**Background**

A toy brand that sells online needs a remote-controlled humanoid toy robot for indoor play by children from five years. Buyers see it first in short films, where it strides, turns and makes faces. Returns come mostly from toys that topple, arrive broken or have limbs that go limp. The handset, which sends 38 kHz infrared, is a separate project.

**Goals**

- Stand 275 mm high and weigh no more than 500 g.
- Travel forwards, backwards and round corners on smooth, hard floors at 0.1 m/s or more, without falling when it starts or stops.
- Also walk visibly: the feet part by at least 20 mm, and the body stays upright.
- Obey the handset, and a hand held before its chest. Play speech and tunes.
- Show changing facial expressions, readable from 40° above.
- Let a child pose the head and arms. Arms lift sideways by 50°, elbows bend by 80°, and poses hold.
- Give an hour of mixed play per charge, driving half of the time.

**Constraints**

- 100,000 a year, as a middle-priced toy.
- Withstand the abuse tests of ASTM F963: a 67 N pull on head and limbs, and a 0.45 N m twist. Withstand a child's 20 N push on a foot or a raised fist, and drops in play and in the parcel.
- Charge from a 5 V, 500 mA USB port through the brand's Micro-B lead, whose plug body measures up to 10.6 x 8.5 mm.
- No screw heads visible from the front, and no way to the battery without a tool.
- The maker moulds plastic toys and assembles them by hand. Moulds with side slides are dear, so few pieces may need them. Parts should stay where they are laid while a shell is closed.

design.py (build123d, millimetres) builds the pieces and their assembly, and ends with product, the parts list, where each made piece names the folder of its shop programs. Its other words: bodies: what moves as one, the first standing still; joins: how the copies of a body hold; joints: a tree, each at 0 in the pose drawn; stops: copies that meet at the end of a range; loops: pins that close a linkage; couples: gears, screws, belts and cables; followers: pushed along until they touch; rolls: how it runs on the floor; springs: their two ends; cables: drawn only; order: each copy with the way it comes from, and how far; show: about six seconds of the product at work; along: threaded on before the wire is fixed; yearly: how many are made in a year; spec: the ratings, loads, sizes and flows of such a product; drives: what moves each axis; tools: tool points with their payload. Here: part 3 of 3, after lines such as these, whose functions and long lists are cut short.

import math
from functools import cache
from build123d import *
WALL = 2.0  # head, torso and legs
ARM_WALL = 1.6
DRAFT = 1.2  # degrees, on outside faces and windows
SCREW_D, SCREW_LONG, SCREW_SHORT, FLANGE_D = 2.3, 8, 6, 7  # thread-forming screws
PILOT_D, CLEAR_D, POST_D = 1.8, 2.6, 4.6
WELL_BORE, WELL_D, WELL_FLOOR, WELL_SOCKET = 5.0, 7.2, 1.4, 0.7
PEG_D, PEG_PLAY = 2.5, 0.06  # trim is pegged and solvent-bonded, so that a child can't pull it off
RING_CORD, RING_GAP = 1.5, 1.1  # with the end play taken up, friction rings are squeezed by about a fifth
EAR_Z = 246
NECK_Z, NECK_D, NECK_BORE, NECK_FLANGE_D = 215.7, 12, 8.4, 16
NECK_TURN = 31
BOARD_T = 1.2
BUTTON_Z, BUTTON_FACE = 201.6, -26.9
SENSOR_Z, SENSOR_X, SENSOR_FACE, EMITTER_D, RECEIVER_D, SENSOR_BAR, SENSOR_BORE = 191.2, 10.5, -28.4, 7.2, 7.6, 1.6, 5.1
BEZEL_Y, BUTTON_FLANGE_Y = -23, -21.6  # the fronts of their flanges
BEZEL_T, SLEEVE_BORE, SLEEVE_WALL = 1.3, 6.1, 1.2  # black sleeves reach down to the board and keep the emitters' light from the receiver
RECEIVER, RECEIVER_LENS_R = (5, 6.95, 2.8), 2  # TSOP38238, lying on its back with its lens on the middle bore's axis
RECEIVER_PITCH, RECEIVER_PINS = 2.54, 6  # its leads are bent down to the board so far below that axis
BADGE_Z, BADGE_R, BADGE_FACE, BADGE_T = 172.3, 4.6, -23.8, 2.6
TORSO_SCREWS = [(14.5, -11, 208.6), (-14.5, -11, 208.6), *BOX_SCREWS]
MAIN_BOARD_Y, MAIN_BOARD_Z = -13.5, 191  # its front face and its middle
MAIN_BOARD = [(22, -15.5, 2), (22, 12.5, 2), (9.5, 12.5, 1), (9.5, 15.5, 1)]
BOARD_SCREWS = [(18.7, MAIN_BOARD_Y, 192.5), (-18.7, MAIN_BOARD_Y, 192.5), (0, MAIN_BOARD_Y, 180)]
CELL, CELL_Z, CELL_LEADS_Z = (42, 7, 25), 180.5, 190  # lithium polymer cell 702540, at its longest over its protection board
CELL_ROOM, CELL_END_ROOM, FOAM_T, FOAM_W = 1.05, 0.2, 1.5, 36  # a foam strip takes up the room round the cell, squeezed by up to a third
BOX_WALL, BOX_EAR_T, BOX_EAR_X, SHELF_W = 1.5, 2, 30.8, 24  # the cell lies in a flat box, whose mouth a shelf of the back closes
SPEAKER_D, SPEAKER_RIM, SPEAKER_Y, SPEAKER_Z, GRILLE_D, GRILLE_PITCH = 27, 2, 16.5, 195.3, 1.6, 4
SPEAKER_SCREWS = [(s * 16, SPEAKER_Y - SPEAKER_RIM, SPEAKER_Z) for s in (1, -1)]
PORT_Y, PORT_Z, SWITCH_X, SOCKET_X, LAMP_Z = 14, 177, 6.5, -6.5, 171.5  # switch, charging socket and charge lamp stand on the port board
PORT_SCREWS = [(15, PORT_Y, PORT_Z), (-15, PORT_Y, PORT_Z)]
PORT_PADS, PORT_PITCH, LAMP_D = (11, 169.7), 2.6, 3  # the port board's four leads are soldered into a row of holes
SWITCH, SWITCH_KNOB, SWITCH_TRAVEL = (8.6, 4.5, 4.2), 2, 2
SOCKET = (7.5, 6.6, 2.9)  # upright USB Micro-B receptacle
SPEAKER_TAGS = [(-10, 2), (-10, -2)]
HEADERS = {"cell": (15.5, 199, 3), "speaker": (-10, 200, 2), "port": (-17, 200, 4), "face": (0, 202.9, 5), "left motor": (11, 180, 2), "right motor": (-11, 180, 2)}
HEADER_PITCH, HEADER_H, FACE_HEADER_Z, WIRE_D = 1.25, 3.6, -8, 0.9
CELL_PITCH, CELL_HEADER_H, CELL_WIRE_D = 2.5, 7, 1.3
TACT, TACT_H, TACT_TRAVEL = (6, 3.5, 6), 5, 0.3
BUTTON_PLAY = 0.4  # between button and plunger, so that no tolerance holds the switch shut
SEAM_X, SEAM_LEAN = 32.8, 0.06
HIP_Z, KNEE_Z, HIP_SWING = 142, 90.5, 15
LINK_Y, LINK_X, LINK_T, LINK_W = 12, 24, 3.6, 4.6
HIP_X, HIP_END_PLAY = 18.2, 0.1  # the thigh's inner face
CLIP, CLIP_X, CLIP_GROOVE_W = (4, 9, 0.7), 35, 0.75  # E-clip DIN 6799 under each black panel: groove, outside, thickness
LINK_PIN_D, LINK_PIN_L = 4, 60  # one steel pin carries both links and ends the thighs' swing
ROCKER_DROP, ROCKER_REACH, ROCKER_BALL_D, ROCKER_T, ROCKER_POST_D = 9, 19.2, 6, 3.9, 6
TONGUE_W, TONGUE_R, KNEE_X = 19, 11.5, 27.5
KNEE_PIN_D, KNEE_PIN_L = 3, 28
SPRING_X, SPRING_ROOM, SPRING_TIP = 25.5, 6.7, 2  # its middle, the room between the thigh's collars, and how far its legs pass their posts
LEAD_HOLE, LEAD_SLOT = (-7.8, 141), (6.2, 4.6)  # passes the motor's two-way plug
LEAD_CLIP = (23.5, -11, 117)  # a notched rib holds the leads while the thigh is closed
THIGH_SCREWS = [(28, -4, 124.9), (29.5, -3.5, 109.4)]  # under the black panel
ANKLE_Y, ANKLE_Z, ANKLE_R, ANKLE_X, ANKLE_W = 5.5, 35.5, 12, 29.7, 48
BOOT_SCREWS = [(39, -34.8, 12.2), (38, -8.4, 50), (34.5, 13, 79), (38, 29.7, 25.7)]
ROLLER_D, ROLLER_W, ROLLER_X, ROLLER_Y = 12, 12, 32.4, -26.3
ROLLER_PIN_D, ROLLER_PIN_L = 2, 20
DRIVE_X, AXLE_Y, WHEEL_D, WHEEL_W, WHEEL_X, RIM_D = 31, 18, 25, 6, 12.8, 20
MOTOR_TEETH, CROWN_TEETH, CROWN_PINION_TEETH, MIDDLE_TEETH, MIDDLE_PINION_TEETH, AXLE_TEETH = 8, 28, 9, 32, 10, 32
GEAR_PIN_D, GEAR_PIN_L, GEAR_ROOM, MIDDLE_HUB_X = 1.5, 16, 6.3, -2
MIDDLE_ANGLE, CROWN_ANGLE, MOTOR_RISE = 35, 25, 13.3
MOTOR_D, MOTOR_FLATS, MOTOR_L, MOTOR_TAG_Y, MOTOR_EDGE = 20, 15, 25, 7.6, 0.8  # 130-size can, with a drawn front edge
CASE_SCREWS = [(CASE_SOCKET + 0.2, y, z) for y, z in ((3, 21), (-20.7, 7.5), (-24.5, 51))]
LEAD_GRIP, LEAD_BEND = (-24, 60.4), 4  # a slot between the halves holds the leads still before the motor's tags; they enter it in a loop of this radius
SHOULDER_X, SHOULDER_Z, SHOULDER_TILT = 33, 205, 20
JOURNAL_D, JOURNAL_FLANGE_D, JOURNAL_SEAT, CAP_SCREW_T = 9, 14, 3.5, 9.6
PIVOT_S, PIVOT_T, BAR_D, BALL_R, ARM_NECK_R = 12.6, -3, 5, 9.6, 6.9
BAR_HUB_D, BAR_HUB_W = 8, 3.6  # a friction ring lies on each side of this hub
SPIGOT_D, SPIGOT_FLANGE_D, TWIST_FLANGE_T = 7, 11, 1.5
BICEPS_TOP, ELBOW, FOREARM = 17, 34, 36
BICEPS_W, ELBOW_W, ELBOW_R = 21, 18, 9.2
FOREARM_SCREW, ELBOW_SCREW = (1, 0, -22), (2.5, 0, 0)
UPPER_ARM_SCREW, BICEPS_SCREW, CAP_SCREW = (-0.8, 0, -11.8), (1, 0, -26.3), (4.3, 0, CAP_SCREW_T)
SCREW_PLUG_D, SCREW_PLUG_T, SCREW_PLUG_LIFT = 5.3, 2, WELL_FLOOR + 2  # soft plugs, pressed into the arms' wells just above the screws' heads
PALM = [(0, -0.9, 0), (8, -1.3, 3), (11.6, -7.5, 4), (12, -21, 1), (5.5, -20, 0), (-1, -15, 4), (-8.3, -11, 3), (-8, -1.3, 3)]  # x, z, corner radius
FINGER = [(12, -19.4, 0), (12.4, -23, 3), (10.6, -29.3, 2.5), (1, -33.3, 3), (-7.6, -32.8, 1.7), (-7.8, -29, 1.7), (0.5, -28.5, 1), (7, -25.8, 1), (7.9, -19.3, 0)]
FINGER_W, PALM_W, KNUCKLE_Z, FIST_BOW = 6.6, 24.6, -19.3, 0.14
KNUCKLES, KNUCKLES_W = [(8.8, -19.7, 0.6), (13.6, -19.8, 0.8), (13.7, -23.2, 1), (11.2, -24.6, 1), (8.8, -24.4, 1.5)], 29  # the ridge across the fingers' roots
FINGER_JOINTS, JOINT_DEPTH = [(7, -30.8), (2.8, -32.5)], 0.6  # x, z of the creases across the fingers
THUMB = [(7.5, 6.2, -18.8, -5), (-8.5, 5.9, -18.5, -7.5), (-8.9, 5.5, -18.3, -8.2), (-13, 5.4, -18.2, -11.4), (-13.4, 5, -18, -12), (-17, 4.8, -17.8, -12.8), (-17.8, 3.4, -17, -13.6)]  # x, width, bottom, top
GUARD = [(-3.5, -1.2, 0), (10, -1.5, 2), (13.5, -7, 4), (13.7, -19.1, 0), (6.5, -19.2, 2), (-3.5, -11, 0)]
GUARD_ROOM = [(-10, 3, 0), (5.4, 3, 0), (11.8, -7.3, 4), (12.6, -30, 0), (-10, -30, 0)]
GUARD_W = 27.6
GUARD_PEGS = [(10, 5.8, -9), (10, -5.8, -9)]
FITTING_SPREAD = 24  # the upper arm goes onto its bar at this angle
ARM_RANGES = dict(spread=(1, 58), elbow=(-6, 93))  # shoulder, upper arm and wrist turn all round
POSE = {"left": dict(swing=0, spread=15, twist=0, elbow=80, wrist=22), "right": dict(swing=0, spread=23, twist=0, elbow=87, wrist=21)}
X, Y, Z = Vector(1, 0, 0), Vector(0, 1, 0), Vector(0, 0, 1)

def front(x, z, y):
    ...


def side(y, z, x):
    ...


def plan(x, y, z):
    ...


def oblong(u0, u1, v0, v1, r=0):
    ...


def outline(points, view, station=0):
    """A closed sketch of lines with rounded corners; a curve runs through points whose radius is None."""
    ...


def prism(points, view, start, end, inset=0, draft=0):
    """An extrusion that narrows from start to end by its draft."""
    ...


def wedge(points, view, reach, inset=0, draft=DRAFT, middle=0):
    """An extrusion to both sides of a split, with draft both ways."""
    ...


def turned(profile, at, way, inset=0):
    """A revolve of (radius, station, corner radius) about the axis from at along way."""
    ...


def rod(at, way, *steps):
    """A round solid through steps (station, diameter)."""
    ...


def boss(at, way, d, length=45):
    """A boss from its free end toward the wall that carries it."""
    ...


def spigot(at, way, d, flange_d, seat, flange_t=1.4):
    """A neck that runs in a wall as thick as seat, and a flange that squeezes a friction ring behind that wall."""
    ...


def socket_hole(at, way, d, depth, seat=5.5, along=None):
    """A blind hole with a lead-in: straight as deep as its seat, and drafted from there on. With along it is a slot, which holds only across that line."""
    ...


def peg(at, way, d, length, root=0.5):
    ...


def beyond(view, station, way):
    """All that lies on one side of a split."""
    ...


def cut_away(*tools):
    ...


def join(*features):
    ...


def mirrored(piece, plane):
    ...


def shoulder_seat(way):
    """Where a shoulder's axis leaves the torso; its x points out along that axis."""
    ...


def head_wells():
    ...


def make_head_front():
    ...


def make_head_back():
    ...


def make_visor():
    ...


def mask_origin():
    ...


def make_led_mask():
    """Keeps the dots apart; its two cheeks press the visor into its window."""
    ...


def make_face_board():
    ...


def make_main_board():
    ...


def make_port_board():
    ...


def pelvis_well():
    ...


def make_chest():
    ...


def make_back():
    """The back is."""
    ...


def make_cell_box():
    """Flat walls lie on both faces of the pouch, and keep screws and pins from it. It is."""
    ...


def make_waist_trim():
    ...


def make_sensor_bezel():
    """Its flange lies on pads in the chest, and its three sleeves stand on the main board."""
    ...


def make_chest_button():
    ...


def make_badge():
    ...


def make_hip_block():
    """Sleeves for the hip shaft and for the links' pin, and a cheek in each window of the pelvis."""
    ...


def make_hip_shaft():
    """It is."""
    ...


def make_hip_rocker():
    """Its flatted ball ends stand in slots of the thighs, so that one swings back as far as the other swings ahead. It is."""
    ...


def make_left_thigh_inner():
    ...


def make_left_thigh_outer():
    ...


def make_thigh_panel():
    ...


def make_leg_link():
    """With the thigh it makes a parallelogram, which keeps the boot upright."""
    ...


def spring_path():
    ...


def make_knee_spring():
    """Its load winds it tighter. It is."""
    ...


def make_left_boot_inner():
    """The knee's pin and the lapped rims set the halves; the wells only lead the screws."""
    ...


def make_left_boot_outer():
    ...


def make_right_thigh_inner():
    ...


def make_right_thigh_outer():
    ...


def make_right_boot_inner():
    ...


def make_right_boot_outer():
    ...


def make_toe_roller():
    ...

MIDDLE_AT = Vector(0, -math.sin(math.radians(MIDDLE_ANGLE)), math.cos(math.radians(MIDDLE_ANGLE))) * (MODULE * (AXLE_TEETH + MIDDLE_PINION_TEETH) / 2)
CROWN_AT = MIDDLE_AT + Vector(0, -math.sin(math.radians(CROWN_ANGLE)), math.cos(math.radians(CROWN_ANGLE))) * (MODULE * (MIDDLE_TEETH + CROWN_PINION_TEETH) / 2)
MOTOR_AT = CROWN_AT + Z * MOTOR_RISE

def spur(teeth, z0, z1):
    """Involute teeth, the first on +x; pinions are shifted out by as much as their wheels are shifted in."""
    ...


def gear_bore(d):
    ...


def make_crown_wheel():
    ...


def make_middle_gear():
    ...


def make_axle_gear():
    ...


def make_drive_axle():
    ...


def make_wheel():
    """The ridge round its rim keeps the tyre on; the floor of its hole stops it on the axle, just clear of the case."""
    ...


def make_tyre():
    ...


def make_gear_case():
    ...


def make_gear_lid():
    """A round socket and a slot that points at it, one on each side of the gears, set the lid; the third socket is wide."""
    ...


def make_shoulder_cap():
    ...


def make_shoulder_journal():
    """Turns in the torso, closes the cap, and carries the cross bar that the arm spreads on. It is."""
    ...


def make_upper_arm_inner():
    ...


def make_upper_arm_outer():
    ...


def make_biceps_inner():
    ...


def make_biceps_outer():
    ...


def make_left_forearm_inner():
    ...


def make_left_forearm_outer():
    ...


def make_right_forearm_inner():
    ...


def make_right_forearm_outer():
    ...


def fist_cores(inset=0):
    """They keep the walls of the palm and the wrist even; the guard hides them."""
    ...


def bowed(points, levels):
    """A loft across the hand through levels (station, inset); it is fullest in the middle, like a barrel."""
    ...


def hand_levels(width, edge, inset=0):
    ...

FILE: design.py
@cache
def make_left_fist():
    palm_pocket, wrist_pocket = fist_cores()
    grooves = [((k - 2) * FINGER_W + dy, depth) for k in range(4) for dy, depth in ((0, 0.55), (0.55, 0.05), (FINGER_W / 2, 0), (FINGER_W - 0.55, 0.05))] + [(2 * FINGER_W, 0.55)]
    thumb = [outline(oblong(3.6 - (PALM_W + w) / 2, 3.6 - (PALM_W - w) / 2, z0, z1, 1.2), side, x) for x, w, z0, z1 in THUMB]
    with BuildPart() as part:
        join(bowed(PALM, hand_levels(PALM_W + 1, 1.2)) & wedge(oblong(-PALM_W / 2, PALM_W / 2, -40, 10), side, 20))
        join(bowed(FINGER, grooves) & wedge(oblong(0.1 - 2 * FINGER_W, 2 * FINGER_W - 0.1, -40, 10), side, 20))
        cut_away([bowed([(x - 0.3, z - 1.5, 0), (x, z + JOINT_DEPTH, 0), (x + 3, z + JOINT_DEPTH + 0.1, 0), (x + 3, z - 1.5, 0)], hand_levels(KNUCKLES_W, 0.3)) for x, z in FINGER_JOINTS])
        join(bowed(KNUCKLES, hand_levels(KNUCKLES_W, 0.8)))
        join(Solid.make_loft(thumb, ruled=True))
        join(rod((0, 0, 0), -Z, (0.05, SPIGOT_D), (0.15, 10.5), (2, 10.5)), spigot((0, 0, 0), Z, SPIGOT_D, SPIGOT_FLANGE_D, ARM_WALL))
        cut_away(palm_pocket.cut(*(boss(at, -X, POST_D) for at in GUARD_PEGS)), wrist_pocket, [socket_hole(at, -X, PEG_D, 12) for at in GUARD_PEGS])
    return part.part


def make_right_fist():
    return mirrored(make_left_fist(), Plane.XZ)


def guard_room():
    return bowed(GUARD_ROOM, hand_levels(GUARD_W, 0.3)) & prism(oblong(-PALM_W / 2 - 0.25, PALM_W / 2 + 0.25, -40, 10), side, -4.5, 16, draft=DRAFT)


@cache
def make_knuckle_guard():
    with BuildPart() as part:
        join(bowed([(-8, *GUARD[0][1:]), *GUARD[1:3], (GUARD[3][0], -25, 0), (-8, -25, 0)], hand_levels(GUARD_W + 0.6, 1.6)) & prism(oblong(-GUARD_W / 2, GUARD_W / 2, -40, 10), side, -4.5, 16, draft=DRAFT))
        add(prism([(-3.5, 5, 0), (20, 5, 0), (20, GUARD[3][1], 0), *GUARD[4:]], front, -20, 20), mode=Mode.INTERSECT, clean=False)
        cut_away(guard_room())
        join([peg((12, y, z), -X, PEG_D - PEG_PLAY, 7.5) for _, y, z in GUARD_PEGS])
    return part.part




@cache
def make_screw_plug():
    """Hides the head of an arm's screw; either end goes in first."""
    with BuildPart() as part:
        join(rod((0, 0, 0), Z, (0, SCREW_PLUG_D - 0.6), (0.3, SCREW_PLUG_D), (SCREW_PLUG_T - 0.3, SCREW_PLUG_D), (SCREW_PLUG_T, SCREW_PLUG_D - 0.6)))
    return part.part


def make_screw(length, head_d=4.4):
    """Pan head with a cross recess; a wider head_d gives it a flange."""
    with BuildPart() as part:
        join(rod((0, 0, 0), Z, (-length, 0.5), (1.8 - length, SCREW_D), (0, SCREW_D), (0, head_d), (0.6, head_d), (0.7, 4.39), (1.1, 4.39), (1.9, 2.9)))
        with BuildSketch(Plane.XY.offset(0.9)):
            Rectangle(2.4, 0.5)
            Rectangle(0.5, 2.4)
        extrude(amount=1.5, mode=Mode.SUBTRACT)
    return part.part


def make_pin(d, length):
    with BuildPart() as part:
        Cylinder(d / 2, length, align=(Align.CENTER, Align.CENTER, Align.MIN))
        chamfer(part.edges().filter_by(GeomType.CIRCLE), d / 10)
    return part.part


def make_clip():
    """Open toward -y."""
    groove_d, outside, t = CLIP
    with BuildPart() as part:
        with BuildSketch():
            Circle(outside / 2)
            Circle(groove_d / 2, mode=Mode.SUBTRACT)
            Polygon((-1.7, 0), (-1.7, -1.5), (-2.3, -outside / 2), (2.3, -outside / 2), (1.7, -1.5), (1.7, 0), align=None, mode=Mode.SUBTRACT)
            with Locations((-1.7, 1.2), (1.7, 1.2)):
                Circle(1.1, mode=Mode.SUBTRACT)
        extrude(amount=t)
    return part.part


def make_ring(bore):
    with BuildPart() as part:
        Torus((bore + RING_CORD) / 2, RING_CORD / 2)
    return part.part


def make_motor():
    with BuildPart() as part:
        with BuildSketch():
            Circle(MOTOR_D / 2)
            Rectangle(MOTOR_D + 1, MOTOR_FLATS, mode=Mode.INTERSECT)
        extrude(amount=-MOTOR_L)
        fillet(part.edges().group_by(Axis.Z)[-1], MOTOR_EDGE)
        join(rod((0, 0, 0), Z, (-MOTOR_L - 2, 10), (-1, 10), (-1, 6), (1.6, 6)))
        with Locations((MOTOR_TAG_Y, 0, -MOTOR_L - 1.5), (-MOTOR_TAG_Y, 0, -MOTOR_L - 1.5)):
            Box(1.5, 0.4, 4.5)
        cut_away(rod((0, 0, 0), Z, (-MOTOR_L, 2.06), (2, 2.06)))
    return part.part


def make_motor_shaft():
    with BuildPart() as part:
        join(rod((0, 0, 0), Z, (0.05 - MOTOR_L, 2), (9.3, 2), (9.5, 1.6)))
    return part.part


def make_motor_pinion():
    with BuildPart() as part:
        join(spur(MOTOR_TEETH, 4, 8.5))
        cut_away(gear_bore(1.95))
    return part.part


def make_cell():
    with BuildPart() as part:
        Box(*CELL)
        fillet(part.edges().filter_by(Axis.X), 1.5)
    return part.part


def make_foam():
    """A self-adhesive strip, folded over the cell's top edge and down both its faces."""
    with BuildPart() as part:
        with BuildSketch(Plane.YZ):
            RectangleRounded(CELL[1] + 2 * FOAM_T, CELL[2] + 2 * FOAM_T, 1.5 + FOAM_T)
            RectangleRounded(CELL[1], CELL[2], 1.5, mode=Mode.SUBTRACT)
        extrude(amount=FOAM_W / 2, both=True)
        cut_away(beyond(plan, 2 - CELL[2] / 2, -1))
    return part.part


def make_speaker():
    with BuildPart() as part:
        join(rod((0, 0, 0), Z, (0, SPEAKER_D), (SPEAKER_RIM, SPEAKER_D), (SPEAKER_RIM, SPEAKER_D - 4), (3, 15), (5, 15)))
        with Locations(*((x, y, SPEAKER_RIM + 1) for x, y in SPEAKER_TAGS)):
            Box(1.5, 1.5, 2)
        cut_away(rod((0, 0, 0), Z, (0, SPEAKER_D - 3), (1.2, 9), (0.6, 0)))
    return part.part

def make_switch():
    with BuildPart() as part:
        with Locations((0, SWITCH[1] / 2, 0)):
            Box(*SWITCH)
        with Locations((0, SWITCH[1] - 1, 0)):
            Box(SWITCH_KNOB + SWITCH_TRAVEL, 2, SWITCH_KNOB + 0.1, mode=Mode.SUBTRACT)
    return part.part


def make_switch_slider():
    with BuildPart() as part:
        with BuildSketch(Plane.XZ.offset(2 - SWITCH[1] - 0.05)):
            Rectangle(SWITCH_KNOB, SWITCH_KNOB)
        extrude(amount=-6.5)
    return part.part


def make_socket():
    with BuildPart() as part:
        with BuildSketch(Plane.XZ):
            RectangleRounded(SOCKET[0], SOCKET[2], 0.6)
        extrude(amount=-SOCKET[1])
        with BuildSketch(Plane.XZ.offset(-SOCKET[1])):
            Rectangle(6.9, 1.85)  # USB Micro-B
            with Locations((0, 0.25)):
                Rectangle(5, 0.6, mode=Mode.SUBTRACT)
        extrude(amount=3.5, mode=Mode.SUBTRACT)
    return part.part


def make_emitter():
    """A 5 mm lamp on a spacer, which stands on the board."""
    top = MAIN_BOARD_Y - SENSOR_FACE - 0.6
    with BuildPart() as part:
        join(turned([(2, 0, 0), (2, top - 8.6, 0), (2.9, top - 8.6, 0), (2.9, top - 7.6, 0), (2.5, top - 7.6, 0), (2.5, top - 2.4, 0), (2.5, top, 5), (0, top, 0)], (0, 0, 0), Z))
    return part.part


def make_receiver():
    """It lies on a spacer, its face against the bezel's flange; its three leads are bent square."""
    (wide, long, thick), face = RECEIVER, MAIN_BOARD_Y - BEZEL_Y - BEZEL_T - 0.1
    lead = [(-RECEIVER_PINS - 0.2, 0, 0), (0.2 - RECEIVER_PINS, 0, 0), (0.2 - RECEIVER_PINS, face - thick / 2 - 0.2, 0.4), (-3, face - thick / 2 - 0.2, 0), (-3, face - thick / 2 + 0.2, 0), (-RECEIVER_PINS - 0.2, face - thick / 2 + 0.2, 0.8)]
    with BuildPart() as part:
        Box(wide - 1, wide - 1, face - thick, align=(Align.CENTER, Align.CENTER, Align.MIN))
        with Locations((0, (wide - long) / 2, face - thick / 2)):
            Box(wide, long, thick)
        with Locations((0, 0, face)):
            Sphere(RECEIVER_LENS_R)
        join([prism(lead, side, k * RECEIVER_PITCH - 0.25, k * RECEIVER_PITCH + 0.25) for k in (-1, 0, 1)])
    return part.part


def make_lamp():
    with BuildPart() as part:
        join(turned([(1.9, 0, 0), (1.9, 1, 0), (LAMP_D / 2, 1, 0), (LAMP_D / 2, 5.3, 1.4), (0, 5.3, 0)], (0, 0, 0), Z))
    return part.part


def make_tact_switch():
    with BuildPart() as part:
        with BuildSketch():
            Rectangle(TACT[0], TACT[2])
        extrude(amount=TACT[1])
        cut_away(rod((0, 0, 0), Z, (2 - TACT_TRAVEL, 3.6), (TACT[1] + 1, 3.6)))
    return part.part


def make_tact_plunger():
    with BuildPart() as part:
        join(rod((0, 0, 0), Z, (2, 3.5), (TACT_H, 3.4)))
    return part.part


# ---- Where everything stands

SIDES = {"left": 1, "right": -1}


def facing(at, way):
    return Location(Plane(origin=at, z_dir=way))


def head_on(at, way, lift=WELL_FLOOR):
    """A screw whose head bears lift above the end of its post."""
    return facing(Vector(at) + way * lift, way)


def flipped(at, way):
    return Vector(way * at[0], at[1], at[2])


def meshed(teeth, turn, other_teeth, toward):
    """The turn of a gear that meshes with another, from which it lies in the direction toward."""
    return toward + 180 - (180 - teeth * (toward - turn)) / other_teeth


AXLE_TURN = 90 + MIDDLE_ANGLE
MIDDLE_TURN = meshed(AXLE_TEETH, AXLE_TURN, MIDDLE_PINION_TEETH, 90 + MIDDLE_ANGLE)
CROWN_TURN = meshed(MIDDLE_TEETH, MIDDLE_TURN, CROWN_PINION_TEETH, 90 + CROWN_ANGLE)
MOTOR_TURN = 180 + (180 - CROWN_TEETH * (90 - CROWN_TURN)) / MOTOR_TEETH
ON_X = Location(Plane.YZ)


def frames(name):
    """The place of each link of one side."""
    way, pose = SIDES[name], POSE[name]
    link = Pos(way * LINK_X, LINK_Y, HIP_Z) * Rot(0, 0, 90 - 90 * way)
    spring = Pos(way * SPRING_X, 0, KNEE_Z)
    clip = Pos(0, 0, HIP_Z) * Rot(0, 0, 90 - 90 * way) * Pos(CLIP_X, 0, 0) * ON_X
    cap = shoulder_seat(way) * Rot(-way * pose["swing"], 0, 0)
    upper = cap * Pos(PIVOT_S, 0, PIVOT_T) * Rot(0, SHOULDER_TILT - pose["spread"], 0)
    biceps = upper * Rot(0, 0, way * pose["twist"])
    forearm = biceps * Pos(0, 0, -ELBOW) * Rot(-way * pose["elbow"], 0, 0)
    fist = forearm * Pos(0, 0, -FOREARM) * Rot(0, 0, way * pose["wrist"])
    case = Pos(way * DRIVE_X, AXLE_Y, WHEEL_D / 2)
    roller = Pos(way * ROLLER_X, ROLLER_Y, ROLLER_D / 2) * ON_X
    return dict(link=link, spring=spring, clip=clip, cap=cap, upper=upper, biceps=biceps, forearm=forearm, fist=fist, case=case, roller=roller, motor=case * Pos(MOTOR_AT))


AT = {name: frames(name) for name in SIDES}
LEFT, RIGHT = AT.values()
ROCKER = Pos(0, 0, HIP_Z - ROCKER_DROP)
MAIN_BOARD_AT = Location(Plane(origin=(0, MAIN_BOARD_Y, MAIN_BOARD_Z), x_dir=-X, z_dir=Y))
PORT_BOARD_AT = Pos(0, PORT_Y, PORT_Z) * Location(Plane.XZ)
FACE_BOARD_AT = mask_origin() * Pos(0, BOARD_T, 0) * Location(Plane.XZ)
SPEAKER_AT = Pos(0, SPEAKER_Y, SPEAKER_Z) * Location(Plane.XZ)
SOCKET_AT, SWITCH_AT = Pos(SOCKET_X, PORT_Y, PORT_Z), Pos(SWITCH_X, PORT_Y, PORT_Z)


def on_board(x, z):
    return Pos(x, MAIN_BOARD_Y, z) * Location(Plane.XZ)


# Each kind of small part: (what it serves, its place)
SMALL = {
    "Screw": [("head", head_on(at, Y)) for at in head_wells()] + [("torso", head_on(at, Y)) for at in (*TORSO_SCREWS, pelvis_well())],
    "Short screw": [("board", head_on(at, Y, BOARD_T)) for at in BOARD_SCREWS] + [("port", head_on(at, -Y, BOARD_T)) for at in PORT_SCREWS],
    "Flange screw": [("back", facing(at, -Y)) for at in SPEAKER_SCREWS] + [("rocker", facing((0, 0, HIP_Z - ROCKER_DROP - ROCKER_T / 2 - 0.2), -Z))],
    "Arm ring": [],
    "Shoulder ring": [],
    "Bar ring": [],
    "Knee pin": [],
    "Gear pin": [],
    "Wheel": [],
    "Screw plug": [],
}
for name, way in SIDES.items():
    at = AT[name]
    SMALL["Screw"] += [(f"{name} thigh", head_on(flipped(spot, way), way * X)) for spot in THIGH_SCREWS]
    SMALL["Screw"] += [(f"{name} boot", head_on(flipped(spot, way), -way * X)) for spot in BOOT_SCREWS]
    SMALL["Screw"] += [(f"{name} case", at["case"] * head_on(spot, X)) for spot in CASE_SCREWS]
    SMALL["Screw"] += [(f"{name} forearm", at["forearm"] * head_on(spot, -X)) for spot in (FOREARM_SCREW, ELBOW_SCREW)]
    SMALL["Screw"] += [(f"{name} shoulder", at["cap"] * head_on(CAP_SCREW, -X))]
    SMALL["Short screw"] += [(f"{name} upper arm", at["upper"] * head_on(UPPER_ARM_SCREW, -X)), (f"{name} biceps", at["biceps"] * head_on(BICEPS_SCREW, -X))]
    SMALL["Screw plug"] += [(f"{name} {link}", at[link] * head_on(screw, -X, SCREW_PLUG_LIFT)) for link, screw in (("upper", UPPER_ARM_SCREW), ("biceps", BICEPS_SCREW), ("forearm", FOREARM_SCREW), ("forearm", ELBOW_SCREW))]
    SMALL["Shoulder ring"] += [(f"{name} shoulder", at["cap"] * facing((-JOURNAL_SEAT - RING_GAP / 2, 0, 0), X))]
    SMALL["Bar ring"] += [(name, at["upper"] * facing(Y * hand * (BAR_HUB_W + RING_GAP) / 2, Y)) for hand in (1, -1)]
    SMALL["Arm ring"] += [(f"{name} twist", at["upper"] * Pos(0, 0, -BICEPS_TOP - ARM_WALL - RING_GAP / 2))]
    SMALL["Arm ring"] += [(f"{name} elbow", at["forearm"] * facing(((ELBOW_W + RING_GAP) / 2, 0, 0), X))]
    SMALL["Arm ring"] += [(f"{name} wrist", at["fist"] * Pos(0, 0, ARM_WALL + RING_GAP / 2))]
    SMALL["Knee pin"] += [(name, facing((way * KNEE_X - KNEE_PIN_L / 2, y, KNEE_Z), X)) for y in (0, LINK_Y)]
    SMALL["Gear pin"] += [(name, at["case"] * facing(spot - X * GEAR_PIN_L / 2, X)) for spot in (MIDDLE_AT, CROWN_AT)]
    SMALL["Wheel"] += [(name, at["case"] * facing((hand * WHEEL_X, 0, 0), hand * X)) for hand in (1, -1)]


def copies(kind, use):
    return [f"{kind}-{k}" for k, (serves, _) in enumerate(SMALL[kind], 1) if serves == use]


def placed(kind, piece):
    return [place * piece for _, place in SMALL[kind]]


def pair(link, piece, then=Location()):
    return [at[link] * then * piece for at in (LEFT, RIGHT)]


if __name__ == "__main__":
    assembly = Compound(children=[
        Location() * make_chest(),  # Chest-1
        Location() * make_back(),  # Back-1
        Location() * make_waist_trim(),  # Waist trim-1
        Location() * make_sensor_bezel(),  # Sensor bezel-1
        Location() * make_chest_button(),  # Chest button-1
        Pos(0, BADGE_FACE + BADGE_T, BADGE_Z) * Location(Plane.XZ) * make_badge(),  # Badge-1
        Pos(0, 0, HIP_Z) * make_hip_block(),  # Hip block-1
        Pos(0, 0, HIP_Z) * ON_X * make_hip_shaft(),  # Hip shaft-1
        ROCKER * make_hip_rocker(),  # Hip rocker-1
        MAIN_BOARD_AT * make_main_board(),  # Main board-1
        PORT_BOARD_AT * make_port_board(),  # Port board-1
        Location() * make_cell_box(),  # Cell box-1
        Location() * make_head_front(),  # Head front-1
        Location() * make_head_back(),  # Head back-1
        Location() * make_visor(),  # Visor-1
        mask_origin() * make_led_mask(),  # LED mask-1
        FACE_BOARD_AT * make_face_board(),  # Face board-1
        Location() * make_left_thigh_inner(),  # Left thigh inner-1
        Location() * make_left_thigh_outer(),  # Left thigh outer-1
        Location() * make_right_thigh_inner(),  # Right thigh inner-1
        Location() * make_right_thigh_outer(),  # Right thigh outer-1
        Location() * make_thigh_panel(),  # Thigh panel-1
        Rot(0, 0, 180) * make_thigh_panel(),  # Thigh panel-2
        *pair("link", make_leg_link()),  # Leg link
        *pair("spring", make_knee_spring()),  # Knee spring
        Location() * make_left_boot_inner(),  # Left boot inner-1
        Location() * make_left_boot_outer(),  # Left boot outer-1
        Location() * make_right_boot_inner(),  # Right boot inner-1
        Location() * make_right_boot_outer(),  # Right boot outer-1
        *pair("roller", make_toe_roller()),  # Toe roller
        *pair("case", make_gear_case()),  # Gear case
        *pair("case", make_gear_lid()),  # Gear lid
        *pair("case", make_drive_axle(), ON_X),  # Drive axle
        *pair("case", make_axle_gear(), ON_X * Rot(0, 0, AXLE_TURN)),  # Axle gear
        *pair("case", make_middle_gear(), Pos(MIDDLE_AT) * ON_X * Rot(0, 0, MIDDLE_TURN)),  # Middle gear
        *pair("case", make_crown_wheel(), Pos(CROWN_AT) * ON_X * Rot(0, 0, CROWN_TURN)),  # Crown wheel
        *placed("Wheel", make_wheel()),  # Wheel
        *placed("Wheel", make_tyre()),  # Tyre
        *pair("cap", make_shoulder_cap()),  # Shoulder cap
        *pair("cap", make_shoulder_journal()),  # Shoulder journal
        *pair("upper", make_upper_arm_inner()),  # Upper arm inner
        *pair("upper", make_upper_arm_outer()),  # Upper arm outer
        *pair("biceps", make_biceps_inner()),  # Biceps inner
        *pair("biceps", make_biceps_outer()),  # Biceps outer
        LEFT["forearm"] * make_left_forearm_inner(),  # Left forearm inner-1
        LEFT["forearm"] * make_left_forearm_outer(),  # Left forearm outer-1
        RIGHT["forearm"] * make_right_forearm_inner(),  # Right forearm inner-1
        RIGHT["forearm"] * make_right_forearm_outer(),  # Right forearm outer-1
        LEFT["fist"] * make_left_fist(),  # Left fist-1
        RIGHT["fist"] * make_right_fist(),  # Right fist-1
        *pair("fist", make_knuckle_guard()),  # Knuckle guard
        *placed("Screw plug", make_screw_plug()),  # Screw plug
        *pair("motor", make_motor(), Rot(0, 180, 0) * Rot(0, 0, 90)),  # Motor
        *pair("motor", make_motor_shaft(), Rot(0, 180, 0)),  # Motor shaft
        *pair("motor", make_motor_pinion(), Rot(0, 0, MOTOR_TURN) * Rot(180, 0, 0)),  # Motor pinion
        Pos(0, 0, CELL_Z) * make_cell(),  # Cell-1
        Pos(0, 0, CELL_Z) * make_foam(),  # Cell foam-1
        SPEAKER_AT * make_speaker(),  # Speaker-1
        SWITCH_AT * make_switch(),  # Power switch-1
        SWITCH_AT * Pos(SWITCH_TRAVEL / 2, 0, 0) * make_switch_slider(),  # Power switch slider-1
        SOCKET_AT * make_socket(),  # Charging socket-1
        facing((0, PORT_Y, LAMP_Z), Y) * make_lamp(),  # Charge lamp-1
        *[on_board(x, SENSOR_Z) * make_emitter() for x in (SENSOR_X, -SENSOR_X)],  # Infrared emitter
        on_board(0, SENSOR_Z) * make_receiver(),  # Infrared receiver-1
        on_board(0, BUTTON_Z) * make_tact_switch(),  # Tact switch-1
        on_board(0, BUTTON_Z) * make_tact_plunger(),  # Tact switch plunger-1
        Pos(0, 0, NECK_Z - WALL - RING_GAP / 2) * make_ring(NECK_D),  # Neck ring-1
        *placed("Shoulder ring", make_ring(JOURNAL_D)),  # Shoulder ring
        *placed("Bar ring", make_ring(BAR_D)),  # Bar ring
        *placed("Arm ring", make_ring(SPIGOT_D)),  # Arm ring
        facing((-LINK_PIN_L / 2, LINK_Y, HIP_Z), X) * make_pin(LINK_PIN_D, LINK_PIN_L),  # Link pin-1
        *pair("clip", make_clip()),  # Hip clip
        *placed("Knee pin", make_pin(KNEE_PIN_D, KNEE_PIN_L)),  # Knee pin
        *placed("Gear pin", make_pin(GEAR_PIN_D, GEAR_PIN_L)),  # Gear pin
        *pair("roller", make_pin(ROLLER_PIN_D, ROLLER_PIN_L), Pos(0, 0, -ROLLER_PIN_L / 2)),  # Roller pin
        *placed("Screw", make_screw(SCREW_LONG)),  # Screw
        *placed("Short screw", make_screw(SCREW_SHORT)),  # Short screw
        *placed("Flange screw", make_screw(SCREW_SHORT, FLANGE_D)),  # Flange screw
    ])


def spot(place, *at):
    return list((place * Pos(*at)).position) if at else list(place.position)


def toward(place, way):
    return list((place * Pos(way)).position - place.position)


def made(finish, material, *names):
    return {name: {"folder": name.lower().replace(" ", "_"), "material": material, "finish": finish} for name in names}


def put(names, way=None, travel=40):
    names = [names] if isinstance(names, str) else names
    return {"put": names, "from": list(way), "travel": travel} if way else {"put": names}


def group(name, *steps):
    return {"group": name, "steps": list(steps)}


def hinge(name, on, moves, at, axis, span=None, **more):
    return {"name": name, "type": "hinge", "on": on, "moves": moves, "at": list(at), "axis": list(axis), **({"range": list(span)} if span else {}), **more}


def limb_of(name):
    """The bodies, joins, joints, loops, couples, drive and assembly groups of one side."""
    way, at, pose, n, own = SIDES[name], AT[name], POSE[name], 1 + (name == "right"), name.capitalize()
    out, wheels = way * X, copies("Wheel", name)
    tyres = [wheel.replace("Wheel", "Tyre") for wheel in wheels]
    twist_ring, elbow_ring, wrist_ring = (copies("Arm ring", f"{name} {joint}")[0] for joint in ("twist", "elbow", "wrist"))
    shoulder_ring, bar_rings = copies("Shoulder ring", f"{name} shoulder")[0], copies("Bar ring", name)
    bodies = {
        "thigh": [f"{own} thigh inner-1", f"{own} thigh outer-1", f"Thigh panel-{n}", *copies("Screw", f"{name} thigh")],
        "link": [f"Leg link-{n}"],
        "boot": [f"{own} boot inner-1", f"{own} boot outer-1", f"Gear case-{n}", f"Gear lid-{n}", f"Motor-{n}", f"Roller pin-{n}", f"Knee spring-{n}", *copies("Knee pin", name), *copies("Gear pin", name), *copies("Screw", f"{name} boot"), *copies("Screw", f"{name} case")],
        "roller": [f"Toe roller-{n}"],
        "axle": [f"Drive axle-{n}", f"Axle gear-{n}", *wheels, *tyres],
        "middle gear": [f"Middle gear-{n}"],
        "crown wheel": [f"Crown wheel-{n}"],
        "rotor": [f"Motor shaft-{n}", f"Motor pinion-{n}"],
        "shoulder": [f"Shoulder journal-{n}", f"Shoulder cap-{n}", shoulder_ring, *bar_rings, *copies("Screw", f"{name} shoulder")],
        "upper arm": [f"Upper arm inner-{n}", f"Upper arm outer-{n}", twist_ring, *copies("Short screw", f"{name} upper arm"), *copies("Screw plug", f"{name} upper")],
        "biceps": [f"Biceps inner-{n}", f"Biceps outer-{n}", *copies("Short screw", f"{name} biceps"), *copies("Screw plug", f"{name} biceps")],
        "forearm": [f"{own} forearm inner-1", f"{own} forearm outer-1", elbow_ring, *copies("Screw", f"{name} forearm"), *copies("Screw plug", f"{name} forearm")],
        "fist": [f"{own} fist-1", f"Knuckle guard-{n}", wrist_ring],
    }
    plugged = (("upper", f"Upper arm inner-{n}"), ("biceps", f"Biceps inner-{n}"), ("forearm", f"{own} forearm inner-1"))
    plugs = [[plug, half] for link, half in plugged for plug in copies("Screw plug", f"{name} {link}")]
    # Gear and wheels are pressed onto knurls; a tyre is stretched over the ridge of its rim
    pressed = [[f"Motor pinion-{n}", f"Motor shaft-{n}"], *([hub, f"Drive axle-{n}"] for hub in (f"Axle gear-{n}", *wheels)), *zip(tyres, wheels), *plugs]
    joins = [[f"Thigh panel-{n}", f"{own} thigh outer-1", "snap"], [f"Knuckle guard-{n}", f"{own} fist-1", "glue"], *([*two, "press"] for two in pressed)]
    stride = (-HIP_SWING, HIP_SWING)
    case, cap, upper, biceps, forearm, fist = (at[link] for link in ("case", "cap", "upper", "biceps", "forearm", "fist"))

    def joint(joint_name, on, moves, place, axis, span=None, **more):
        return hinge(f"{name} {joint_name}", f"{name} {on}" if on else "torso", f"{name} {moves}", place, axis, span, **more)

    def posed(joint_name):
        return [limit - pose[joint_name] for limit in ARM_RANGES[joint_name]]

    stretched = {f"{name} elbow": -pose["elbow"], f"{name} spread": 25 - pose["spread"]}
    joints = [
        joint("hip", "", "thigh", (way * HIP_X, 0, HIP_Z), -X, stride, holds_by="load"),  # the foot's wheels move it, and the knees' springs bring it back
        joint("link", "", "link", spot(at["link"]), -X, stride),
        joint("knee", "thigh", "boot", (way * KNEE_X, 0, KNEE_Z), X, stride),
        joint("roller", "boot", "roller", spot(at["roller"]), X),
        joint("wheels", "boot", "axle", spot(case), X),
        joint("middle gear", "boot", "middle gear", spot(case, MIDDLE_AT), X),
        joint("crown wheel", "boot", "crown wheel", spot(case, CROWN_AT), X),
        joint("rotor", "boot", "rotor", spot(case, MOTOR_AT), Z),
        joint("shoulder", "", "shoulder", spot(cap), toward(cap, -out), holds_by=[shoulder_ring, "Chest-1"], after={**stretched, f"{name} spread": 50 - pose["spread"]}),
        joint("spread", "shoulder", "upper arm", spot(upper), toward(upper, -Y), posed("spread"), holds_by=[bar_rings[0], f"Upper arm outer-{n}"]),
        joint("twist", "upper arm", "biceps", spot(biceps, 0, 0, -BICEPS_TOP), toward(biceps, way * Z), holds_by=[twist_ring, f"Biceps outer-{n}"], after=stretched),
        joint("elbow", "biceps", "forearm", spot(forearm), toward(forearm, -out), posed("elbow"), holds_by=[elbow_ring, f"Biceps outer-{n}"]),
        joint("wrist", "forearm", "fist", spot(fist), toward(fist, way * Z), holds_by=[wrist_ring, f"{own} forearm outer-1"]),
    ]
    meetings = [
        ("hip", stride, [f"{own} thigh inner-1", "Link pin-1"], [f"{own} thigh inner-1", "Link pin-1"]),
        ("spread", posed("spread"), [f"Biceps inner-{n}", "Chest-1"], [f"Upper arm inner-{n}", f"Shoulder journal-{n}"]),
        ("elbow", posed("elbow"), [f"{own} forearm outer-1", f"Biceps outer-{n}"], [f"{own} forearm outer-1", f"Biceps outer-{n}"]),
    ]
    stops = [{"joint": f"{name} {joint_name}", "at": end, "between": two} for joint_name, ends, *pairs in meetings for end, two in zip(ends, pairs)]
    loops = [
        {"between": [f"{name} link", f"{name} boot"], "at": [way * KNEE_X, LINK_Y, KNEE_Z], "axis": list(X)},
        # The rocker's end is a ball in the thigh's slot
        {"between": [f"{name} thigh", "rocker"], "type": "slot", "at": spot(ROCKER, way * ROCKER_REACH, 0, 0), "axis": list(X), "along": list(Vector(way * ROCKER_DROP, 0, ROCKER_REACH).normalized())},
    ]
    springs = [{"copy": f"Knee spring-{n}", "from": [f"{name} boot", spot(at["spring"], spring_path() @ 0)], "to": [f"{name} thigh", spot(at["spring"], spring_path() @ 1)]}]
    couples = [
        {"follows": f"{name} middle gear", "drive": f"{name} wheels", "ratio": -AXLE_TEETH / MIDDLE_PINION_TEETH, "between": [f"Middle gear-{n}", f"Axle gear-{n}"]},
        {"follows": f"{name} crown wheel", "drive": f"{name} middle gear", "ratio": -MIDDLE_TEETH / CROWN_PINION_TEETH, "between": [f"Crown wheel-{n}", f"Middle gear-{n}"]},
        {"follows": f"{name} rotor", "drive": f"{name} crown wheel", "ratio": CROWN_TEETH / MOTOR_TEETH, "between": [f"Motor pinion-{n}", f"Crown wheel-{n}"]},
    ]
    # 1 mN m running and 2.3 stalled, through 39.8:1 at 65%; the axle runs in greased holes of the case, at 110 rpm, 0.2 MPa and 0.015 m/s.
    drives = [{"joint": f"{name} wheels", "by": [f"Motor-{n}", f"Motor shaft-{n}"], "rated": 0.025, "peak": 0.059, "speed": 675}]
    tools = [{"on": f"{own} fist-1", "at": spot(fist, 0, 0, -24), "payload_kg": 0}]
    arm_out = {link: Vector(toward(at[link], X)) for link in ("cap", "upper", "biceps", "forearm", "fist")}
    down, fitting = Vector(toward(upper, -Z)), FITTING_SPREAD - pose["spread"]
    raised_arm = upper * Rot(0, -fitting, 0)
    groups = [
        group(f"{name} motor", put([f"Motor-{n}", f"Motor shaft-{n}"]), put(f"Motor pinion-{n}", -Z, 10)),
        group(f"{name} axle", put(f"Drive axle-{n}"), put(f"Axle gear-{n}", -X, 25)),
        *[group(wheel.lower(), put(wheel), put(tyre, X, 10)) for wheel, tyre in zip(wheels, tyres)],
        group(f"{name} gearbox", put(f"Gear case-{n}"), put(copies("Gear pin", name), X), put(f"Crown wheel-{n}", X), put(f"@{name} axle", X), put(f"Middle gear-{n}", X), put(f"@{name} motor", X), put(f"Gear lid-{n}", X), put(copies("Screw", f"{name} case"), X), put(f"@{wheels[0].lower()}", X, 15), put(f"@{wheels[1].lower()}", -X, 15)),
        group(
            f"{name} leg",
            put(f"{own} boot inner-1"),
            put(f"@{name} gearbox", out, 50),
            put([f"Roller pin-{n}", *copies("Knee pin", name)], out),
            put(f"Toe roller-{n}", out),
            put(f"{own} thigh inner-1", out),
            put(f"Knee spring-{n}", out),
            put(f"Leg link-{n}", out),
            # Boot and thigh now lie open side by side: the motor's leads are laid into the clip, and their plug is put through the hole at the hip.
            put(f"{own} thigh outer-1", out),
            put(copies("Screw", f"{name} thigh"), out),
            put(f"{own} boot outer-1", out, 50),
            put(copies("Screw", f"{name} boot"), -out, 50),
        ),
        group(f"{name} hand", put(f"{own} fist-1"), put(f"Knuckle guard-{n}", arm_out["fist"], 20), put(wrist_ring, toward(fist, Z), 10)),
        group(
            f"{name} arm",
            put(f"Shoulder journal-{n}"),
            put(shoulder_ring, -arm_out["cap"], 10),
            *(put(ring, toward(upper, hand * Y), 6) for ring, hand in zip(bar_rings, (1, -1))),
            {"put": [f"Upper arm inner-{n}"], "turn": {"at": spot(upper), "axis": toward(upper, -Y), "angle": fitting}, "path": [toward(raised_arm, X * -(BAR_D / 2 + 0.15)), toward(raised_arm, Z * -25)]},
            put(f"Upper arm outer-{n}", arm_out["upper"], 20),
            put(copies("Short screw", f"{name} upper arm"), -arm_out["upper"], 30),
            put(copies("Screw plug", f"{name} upper"), -arm_out["upper"], 30),
            put(twist_ring, down, 10),
            put(f"Biceps outer-{n}", arm_out["biceps"], 25),
            put(f"Biceps inner-{n}", -arm_out["biceps"], 25),
            put(copies("Short screw", f"{name} biceps"), -arm_out["biceps"], 25),
            put(copies("Screw plug", f"{name} biceps"), -arm_out["biceps"], 25),
            put(elbow_ring, arm_out["forearm"], 10),
            put(f"{own} forearm outer-1", arm_out["forearm"], 25),
            put(f"@{name} hand", -arm_out["forearm"], 30),
            put(f"{own} forearm inner-1", -arm_out["forearm"], 30),
            put(copies("Screw", f"{name} forearm"), -arm_out["forearm"], 30),
            put(copies("Screw plug", f"{name} forearm"), -arm_out["forearm"], 30),
            put(f"Shoulder cap-{n}", arm_out["cap"], 35),
            put(copies("Screw", f"{name} shoulder"), -arm_out["cap"], 20),
        ),
    ]
    hip_steps = [put(f"@{name} leg", out), put(f"Hip clip-{n}", Z, 12), put(f"Thigh panel-{n}", out, 15)]
    return dict(bodies={f"{name} {link}": names for link, names in bodies.items()}, joins=joins, joints=joints, stops=stops, loops=loops, springs=springs, couples=couples, drives=drives, tools=tools, groups=groups, hip_steps=hip_steps, tyres=tyres)


LIMBS = [limb_of(name) for name in SIDES]


def of_limbs(key):
    return [item for side_ in LIMBS for item in side_[key]]


def cable(colour, *through, d=WIRE_D):
    """Each point: its body, its place and the way that the cable runs there."""
    return {"d": d, "finish": f"{colour} plastic", "through": [[link, list(at), list(Vector(way).normalized())] for link, at, way in through]}


def contact(header, k):
    """The mouth of one way of an upright header on the main board."""
    x, z, ways = HEADERS[header]
    pitch, height = (CELL_PITCH, CELL_HEADER_H) if header == "cell" else (HEADER_PITCH, HEADER_H)
    return Vector(x + (k - (ways - 1) / 2) * pitch, MAIN_BOARD_Y + BOARD_T + height, z)


def motor_leads(name):
    """Down the belly, through the hip beside its axis, through the thigh's clip, in front of the knee's pin, in a flat loop through the case's grip and onto the motor's tags."""
    way, leads = SIDES[name], []
    (lead_y, lead_z), (clip_x, clip_y, clip_z) = LEAD_HOLE, LEAD_CLIP
    for k, colour in ((-1, "red"), (1, "black")):
        apart = k * (WIRE_D + 0.15) / 2
        torso = [((HEADERS["left motor"][0] + k * HEADER_PITCH / 2, MAIN_BOARD_Y + BOARD_T + 1.7, MAIN_BOARD_Z + MAIN_BOARD[0][1]), -Z), ((9.5, lead_y + apart, lead_z + 9), -Z), ((16, lead_y + apart, lead_z), X)]
        thigh = [((HIP_X + WALL, lead_y + apart, lead_z), X), ((25.5, -8.5 + apart, 135), -Z), ((clip_x, clip_y + apart, clip_z), -Z), ((26, -8.5 + apart, 103), -Z), ((KNEE_X + 2 + apart, -5, KNEE_Z), -Z)]
        tag = MOTOR_AT + Vector(DRIVE_X, AXLE_Y + k * MOTOR_TAG_Y, WHEEL_D / 2 + MOTOR_L + 3.7)
        grip = Vector(DRIVE_X, AXLE_Y + LEAD_GRIP[0], WHEEL_D / 2 + LEAD_GRIP[1] + apart)
        mouth = grip - Y * 1.3
        beside = mouth - X * 2 * LEAD_BEND
        loop = [(beside + (Y + Z) * (LEAD_BEND - apart), -Z), (beside, -Y), (mouth - (X + Y) * LEAD_BEND, X), (mouth, Y)]
        boot = [*loop, (grip + Y * 1.3, Y), *[((DRIVE_X, 8, tag.Z + 2), Y)] * (k > 0), (tag - Y * 0.7 - Z * 0.5, Y)]
        runs = (("torso", torso), (f"{name} thigh", thigh), (f"{name} boot", boot))
        leads.append(cable(colour, *((link, flipped(tuple(point), way), flipped(tuple(run), way)) for link, points in runs for point, run in points)))
    return leads


def port_lead(k, colour):
    """100 long, so that it is plugged in with the back held 45 off; it then folds in an S behind the cell's box."""
    end, apart, y = contact("port", k), (k - 1.5) * HEADER_PITCH, CELL[1] / 2 + CELL_ROOM + BOX_WALL + 1.3
    (x, z), face = PORT_PADS, PORT_Y - BOARD_T
    pad_x, middle = x + (k - 1.5) * PORT_PITCH, (x + HEADERS["port"][0]) / 2
    points = [((pad_x, face, z), -Y), ((pad_x, y, z + face - y), Z), ((x + apart, y, 185), Z), (((x + middle) / 2, y, 192 + apart), -X), ((middle - apart, y, 185), -Z), ((middle - apart, y, 178), -Z)]
    points += [(((middle + HEADERS["port"][0]) / 2, y, 171 + apart), -X), ((end.X, y, 178), Z), ((end.X, y, end.Z - 5), Z), ((end.X, y - 5, end.Z), -Y), (end, -Y)]
    return cable(colour, *(("torso", *point) for point in points))


def speaker_lead(k, colour):
    """70 long, for the same reason; it folds in a U above the box."""
    start, end = Vector(spot(SPEAKER_AT, *SPEAKER_TAGS[k], SPEAKER_RIM + 2)), contact("speaker", k)
    z = end.Z - k * HEADER_PITCH
    points = [(start, -Y), ((start.X + 4, 9.5, z), X), ((14, 9.5, z), X), ((17.5, 6, z), -Y), ((14, 2.5, z), -X), ((end.X + 5, 2.5, z), -X), ((end.X, -2.5, z), -Y), (end, -Y)]
    return cable(colour, *(("torso", *point) for point in points))


def cell_lead(k, colour):
    """Out of the slot in the box's end, up beside it, and into the plug before the back goes on."""
    end, y = contact("cell", k), (1 - k) * (CELL_WIRE_D + 0.1)
    points = [((CELL[0] / 2, y, CELL_LEADS_Z), X), ((CELL[0] / 2 + 4, y, CELL_LEADS_Z + 4), Z), ((end.X + 3.5, y + 1, end.Z - 0.5), -X + Z / 3), (end, -Y)]
    return cable(colour, *(("torso", *point) for point in points), d=CELL_WIRE_D)


def face_lead(k, colour):
    """Up through the neck, with a bow in the head that takes its turning."""
    start = contact("face", k)
    neck = [(start, Y), ((start.X * 0.8, 0, NECK_Z - 6), Z)]
    head = [((start.X * 0.8, 0, NECK_Z + 4), Z), ((start.X, 3, EAR_Z + FACE_HEADER_Z - 7), Z), (spot(FACE_BOARD_AT, start.X, FACE_HEADER_Z, -HEADER_H), -Y)]
    return cable(colour, *(("torso", *point) for point in neck), *(("head", *point) for point in head))


CELL_LEADS = [cell_lead(k, colour) for k, colour in enumerate(("red", "black", "white"))]
PORT_LEADS = [port_lead(k, colour) for k, colour in enumerate(("red", "black", "yellow", "white"))]
SPEAKER_LEADS = [speaker_lead(k, colour) for k, colour in enumerate(("yellow", "green"))]
FACE_LEADS = [face_lead(k, colour) for k, colour in enumerate(("red", "yellow", "green", "blue", "black"))]


def bought(name, finish, material, grams, **more):
    return {"bought": name, "finish": finish, "material": material, "grams": grams, **more}


MOTOR = "brushed DC motor 130, 3.7 V 0.35 A, 4500 rpm at 1 mN m, 0.8 A stalled, with varistor ring"
SLIDE_SWITCH, TACT_SWITCH = "slide switch SS-12D07, SPDT 0.5 A 50 V", "tact switch 6 x 6 x 5, 1.6 N, 50 mA"
PULL, TWIST, PUSH = 67, 0.45, 20
ON_BOARD = ["Infrared emitter-1", "Infrared emitter-2", "Infrared receiver-1"]
ON_PORT_BOARD = ["Charging socket-1", "Charge lamp-1"]

# The infrared handset is a controller in a case of its own, and is left out.
product = {
    "name": "Remote-controlled toy humanoid",
    "yearly": 100000,
    "pieces": {
        **made("white plastic", "ABS", "Chest", "Back", "Head front", "Head back", "Shoulder cap", "Biceps inner", "Biceps outer", "Knuckle guard"),
        **made("white plastic", "ABS", *(f"{own} {link} {half}" for own in ("Left", "Right") for link in ("thigh", "boot", "forearm") for half in ("inner", "outer"))),
        **made("black plastic", "ABS", "Waist trim", "Sensor bezel", "Chest button", "LED mask", "Thigh panel", "Upper arm inner", "Upper arm outer", "Left fist", "Right fist", "Gear case", "Gear lid", "Cell box"),
        **made("#00808f plastic", "ABS", "Badge"),
        **made("#08090a plastic", "PC", "Visor"),  # smoked, so that it looks black and lets the LEDs through
        **made("white plastic", "acetal (POM)", "Hip block", "Hip rocker", "Leg link", "Shoulder journal", "Axle gear", "Middle gear", "Crown wheel"),
        **made("black plastic", "acetal (POM)", "Toe roller", "Wheel"),
        **made("black rubber", "TPE", "Tyre", "Screw plug"),
        **made("nickel steel", "cold-heading steel C10C", "Drive axle", "Hip shaft"),
        **made("steel", "spring steel", "Knee spring"),
        **made("#1c6b3a plastic", "FR4", "Main board", "Face board", "Port board"),
        "Motor": bought(MOTOR, "zinc steel", "steel", 16.8),
        "Motor shaft": bought(MOTOR, "steel", "steel", 0.8),
        "Motor pinion": bought("motor pinion, 8 teeth, module 0.5, profile shift 0.3, for a 2 mm shaft", "white plastic", "acetal (POM)", 0.1),
        "Cell": bought("lithium polymer cell 702540, 3.7 V 600 mAh, with protection circuit and thermistor", "#2a5fb4 plastic", "lithium polymer", 13),
        "Cell foam": bought(f"self-adhesive foam strip {FOAM_W} x {FOAM_T}", "black rubber", "foam", 0.3),
        "Speaker": bought("speaker 27 mm, 8 ohm 0.5 W", "zinc steel", "steel", 5),
        "Power switch": bought(SLIDE_SWITCH, "zinc steel", "steel", 0.4),
        "Power switch slider": bought(SLIDE_SWITCH, "black plastic", "acetal (POM)", 0.1),
        "Charging socket": bought("upright USB Micro-B receptacle with through-hole legs, 5 V 1 A", "nickel steel", "steel", 0.4),
        "Charge lamp": bought("red indicator LED 3 mm, 2 V 20 mA 0.04 W", "#c0281e plastic", "epoxy", 0.15),
        "Infrared emitter": bought("infrared LED 5 mm, 940 nm, 1.3 V 50 mA 0.07 W, on a spacer", "#17141f plastic", "epoxy", 0.4),
        "Infrared receiver": bought("infrared receiver TSOP38238, 38 kHz, 3 V 1 mA, with bent leads, on a spacer", "black plastic", "epoxy", 0.5),
        "Tact switch": bought(TACT_SWITCH, "black plastic", "PA6", 0.2),
        "Tact switch plunger": bought(TACT_SWITCH, "black plastic", "PA6", 0.05),
        **{name: {"bought": f"ORING {bore}x{RING_CORD}"} for name, bore in (("Neck ring", NECK_D), ("Shoulder ring", JOURNAL_D), ("Bar ring", BAR_D), ("Arm ring", SPIGOT_D))},
        **{name: {"bought": f"ISO2338 {d}x{length}"} for name, d, length in (("Link pin", LINK_PIN_D, LINK_PIN_L), ("Knee pin", KNEE_PIN_D, KNEE_PIN_L), ("Gear pin", GEAR_PIN_D, GEAR_PIN_L), ("Roller pin", ROLLER_PIN_D, ROLLER_PIN_L))},
        "Hip clip": {"bought": f"DIN6799 {CLIP[0]}"},
        "Screw": {"bought": f"TAPPING {SCREW_D}x{SCREW_LONG}"},
        "Short screw": {"bought": f"TAPPING {SCREW_D}x{SCREW_SHORT}"},
        "Flange screw": bought(f"flange-head screw for plastics {SCREW_D} x {SCREW_SHORT}", "zinc steel", "steel", 0.45, threads=[{"male": True, "d": SCREW_D, "pitch": -1, "from": [0, 0, 0], "to": [0, 0, -SCREW_SHORT]}]),
    },
    "bodies": {
        "torso": ["Chest-1", "Back-1"],
        "head": ["Head front-1", "Head back-1", "Visor-1", "LED mask-1", "Face board-1", "Neck ring-1", *copies("Screw", "head")],
        "button": ["Chest button-1"],
        "plunger": ["Tact switch plunger-1"],
        "slider": ["Power switch slider-1"],
        "rocker": ["Hip rocker-1"],
        **LIMBS[0]["bodies"],
        **LIMBS[1]["bodies"],
    },

    "joins": [
        *([name, "Chest-1", "glue"] for name in ("Badge-1", "Waist trim-1")),
        ["Cell foam-1", "Cell-1", "glue"],
        *([name, "Hip block-1", "press"] for name in ("Hip shaft-1", "Link pin-1")),
        *([name, "Main board-1", "solder"] for name in (*ON_BOARD, "Tact switch-1")),
        *([name, "Port board-1", "solder"] for name in (*ON_PORT_BOARD, "Power switch-1")),
        *of_limbs("joins"),
    ],
    "joints": [
        hinge("neck", "torso", "head", (0, 0, NECK_Z), Z, (-NECK_TURN, NECK_TURN), holds_by=["Neck ring-1", "Chest-1"]),
        hinge("rocker", "torso", "rocker", spot(ROCKER), Z),
        {"name": "button", "type": "slide", "on": "torso", "moves": "button", "at": [0, BUTTON_FACE, BUTTON_Z], "axis": list(Y), "range": [0, BUTTON_PLAY + TACT_TRAVEL]},
        {"name": "plunger", "type": "slide", "on": "torso", "moves": "plunger", "at": [0, MAIN_BOARD_Y - TACT_H, BUTTON_Z], "axis": list(Y), "range": [0, TACT_TRAVEL]},
        {"name": "power", "type": "slide", "on": "torso", "moves": "slider", "at": spot(SWITCH_AT), "axis": list(-X), "range": [0, SWITCH_TRAVEL]},
        *of_limbs("joints"),
    ],
    "stops": [*({"joint": "neck", "at": way * NECK_TURN, "between": ["Head front-1", "Chest-1"]} for way in (1, -1)), *of_limbs("stops")],
    "followers": [{"joint": "plunger", "between": ["Tact switch plunger-1", "Chest button-1"], "toward": -1}],
    "loops": of_limbs("loops"),
    "springs": of_limbs("springs"),
    "couples": of_limbs("couples"),
    "drives": of_limbs("drives"),
    "tools": of_limbs("tools"),
    "rolls": {"along": list(-Y), "wheels": [wheel for n, (name, side_) in enumerate(zip(SIDES, LIMBS), 1) for wheel in ([f"{name} wheels", *side_["tyres"]], [f"{name} roller", f"Toe roller-{n}"])]},
    # Supply rails: USB 5 V 0.3 A, from the charging socket to the TP4056 charger on the port board, which watches the cell's thermistor and lights its lamp until the cell is full;
    # the cell's 3.7 V, 1.8 A with both motors stalled, through 24 AWG leads, a 3 A plug, a resettable fuse and a SiS415DNT to the drivers; 3.0 V 30 mA from an MCP1700 for the controller and the sensors.
    # Each motor, 0.8 A stalled: a DRV8837 bridge for 1.8 A, by two leads down its leg. The controller reads a 0.2 ohm shunt under each bridge, and stops a motor that takes over 0.5 A for half a second.
    # Speaker, 0.3 W: the bridge output of a WTN6170 voice chip, which holds 170 s of speech and tunes, by two leads. Face: two 74HC595, by five leads through the neck.
    # The emitters, the receiver and the chest's button are soldered to the main board, on the controller's pins.
    # Port board: four leads (cell, ground, gate, thermistor). There are no brakes or encoders; the power switch works the SiS415DNT, and so cuts the drives, and a charging plug holds it off.
    # The leads are soldered to the motors, the speaker and the port board; their other ends have keyed plugs, which aren't drawn
    "cables": [*motor_leads("left"), *motor_leads("right"), *CELL_LEADS, *PORT_LEADS, *SPEAKER_LEADS, *FACE_LEADS],
    "spec": {
        "size": [None, None, 275],
        "grams": 450,
        "volts": 3.7,
        "run_hours": 1,
        # The abuse tests of a toy for this age, ASTM F963: a pull on each limb and a twist against each stop; and a child's push on a foot, and on a raised fist
        "loads": [
            {"on": "Head back-1", "newtons": PULL, "way": list(Z), "at": [0, 1, 274]},
            {"on": "Biceps outer-1", "newtons": PULL, "way": toward(LEFT["biceps"], -Z), "at": spot(LEFT["forearm"])},  # a pull on the fist slips the joints until the arm lies in line with it
            *({"on": "Left boot outer-1", "newtons": PUSH, "way": list(way), "at": [SEAM_X + 20, 0, 10]} for way in (X, Y)),
            {"on": "Left boot outer-1", "newtons": PULL, "way": list(-Z), "at": [ANKLE_X + ANKLE_W / 2 - 1, ANKLE_Y, ANKLE_Z]},
            *({"joint": name, "newton_metres": TWIST} for name in ("neck", "left elbow", "left hip")),
            {"joint": "left spread", "newton_metres": PUSH * (ELBOW + FOREARM + 24) / 1000},
        ],
    },
    # Rings and tyres are stretched on over their flanges, and the leads are laid in before each shell is closed
    "order": [
        *of_limbs("groups"),
        group("legs", put("Hip block-1"), put(["Hip shaft-1", "Link pin-1"], X, 60), put("Hip rocker-1", -Z, 15), put(copies("Flange screw", "rocker"), -Z, 15), *of_limbs("hip_steps")),
        group("head", put("Head front-1"), put("Visor-1", Y), put("LED mask-1", Y), put("Face board-1", Y), put("Head back-1", Y), put(copies("Screw", "head"), Y, 50), put("Neck ring-1", -Z, 10)),
        group("main board", put("Main board-1"), put(ON_BOARD, -Y, 10), put(["Tact switch-1", "Tact switch plunger-1"], -Y, 10)),
        group("port board", put("Port board-1"), put(ON_PORT_BOARD, Y, 10), put(["Power switch-1", "Power switch slider-1"], Y, 10)),
        group("cell", put("Cell-1"), put("Cell foam-1", Z, 30)),
        group("cell box", put("Cell box-1"), put("@cell", -Z, 30)),
        group("back", put("Back-1"), put("Speaker-1", -Y), put(copies("Flange screw", "back"), -Y), put("@port board", -Y), put(copies("Short screw", "port"), -Y)),
        put("Chest-1"),
        put(["Badge-1", "Waist trim-1"], -Y, 30),
        put(["Sensor bezel-1", "Chest button-1"], Y),
        put("@main board", Y),
        put(copies("Short screw", "board"), Y),
        put("@legs", Y, 60),
        put("@left arm", Y, 80),
        put("@right arm", Y, 80),
        put("@head", Y, 50),
        put("@cell box", Y),
        put("@back", Y, 50),
        put(copies("Screw", "torso"), Y, 50),
    ],
    "show": [
        {"light": True, "seconds": 0.4},
        {"move": {"left hip": 14, "roll": 20, "neck": 25}, "seconds": 0.8},
        {"move": {"left hip": -14, "roll": 45, "neck": -25}, "seconds": 0.9},
        {"move": {"left hip": 14, "roll": 70, "neck": 0}, "seconds": 0.9},
        {"move": {"left hip": 0, "roll": 180}, "seconds": 1},
        {"move": {"left shoulder": 70, "left elbow": -50, "left wrist": 60, "right elbow": -70, "right spread": 15, "right twist": 30}, "seconds": 1},
        {"move": {"left shoulder": 0, "left elbow": 0, "left wrist": 0, "left spread": 15, "left twist": 30, "right shoulder": 70, "right wrist": 60}, "seconds": 1},
    ],
}
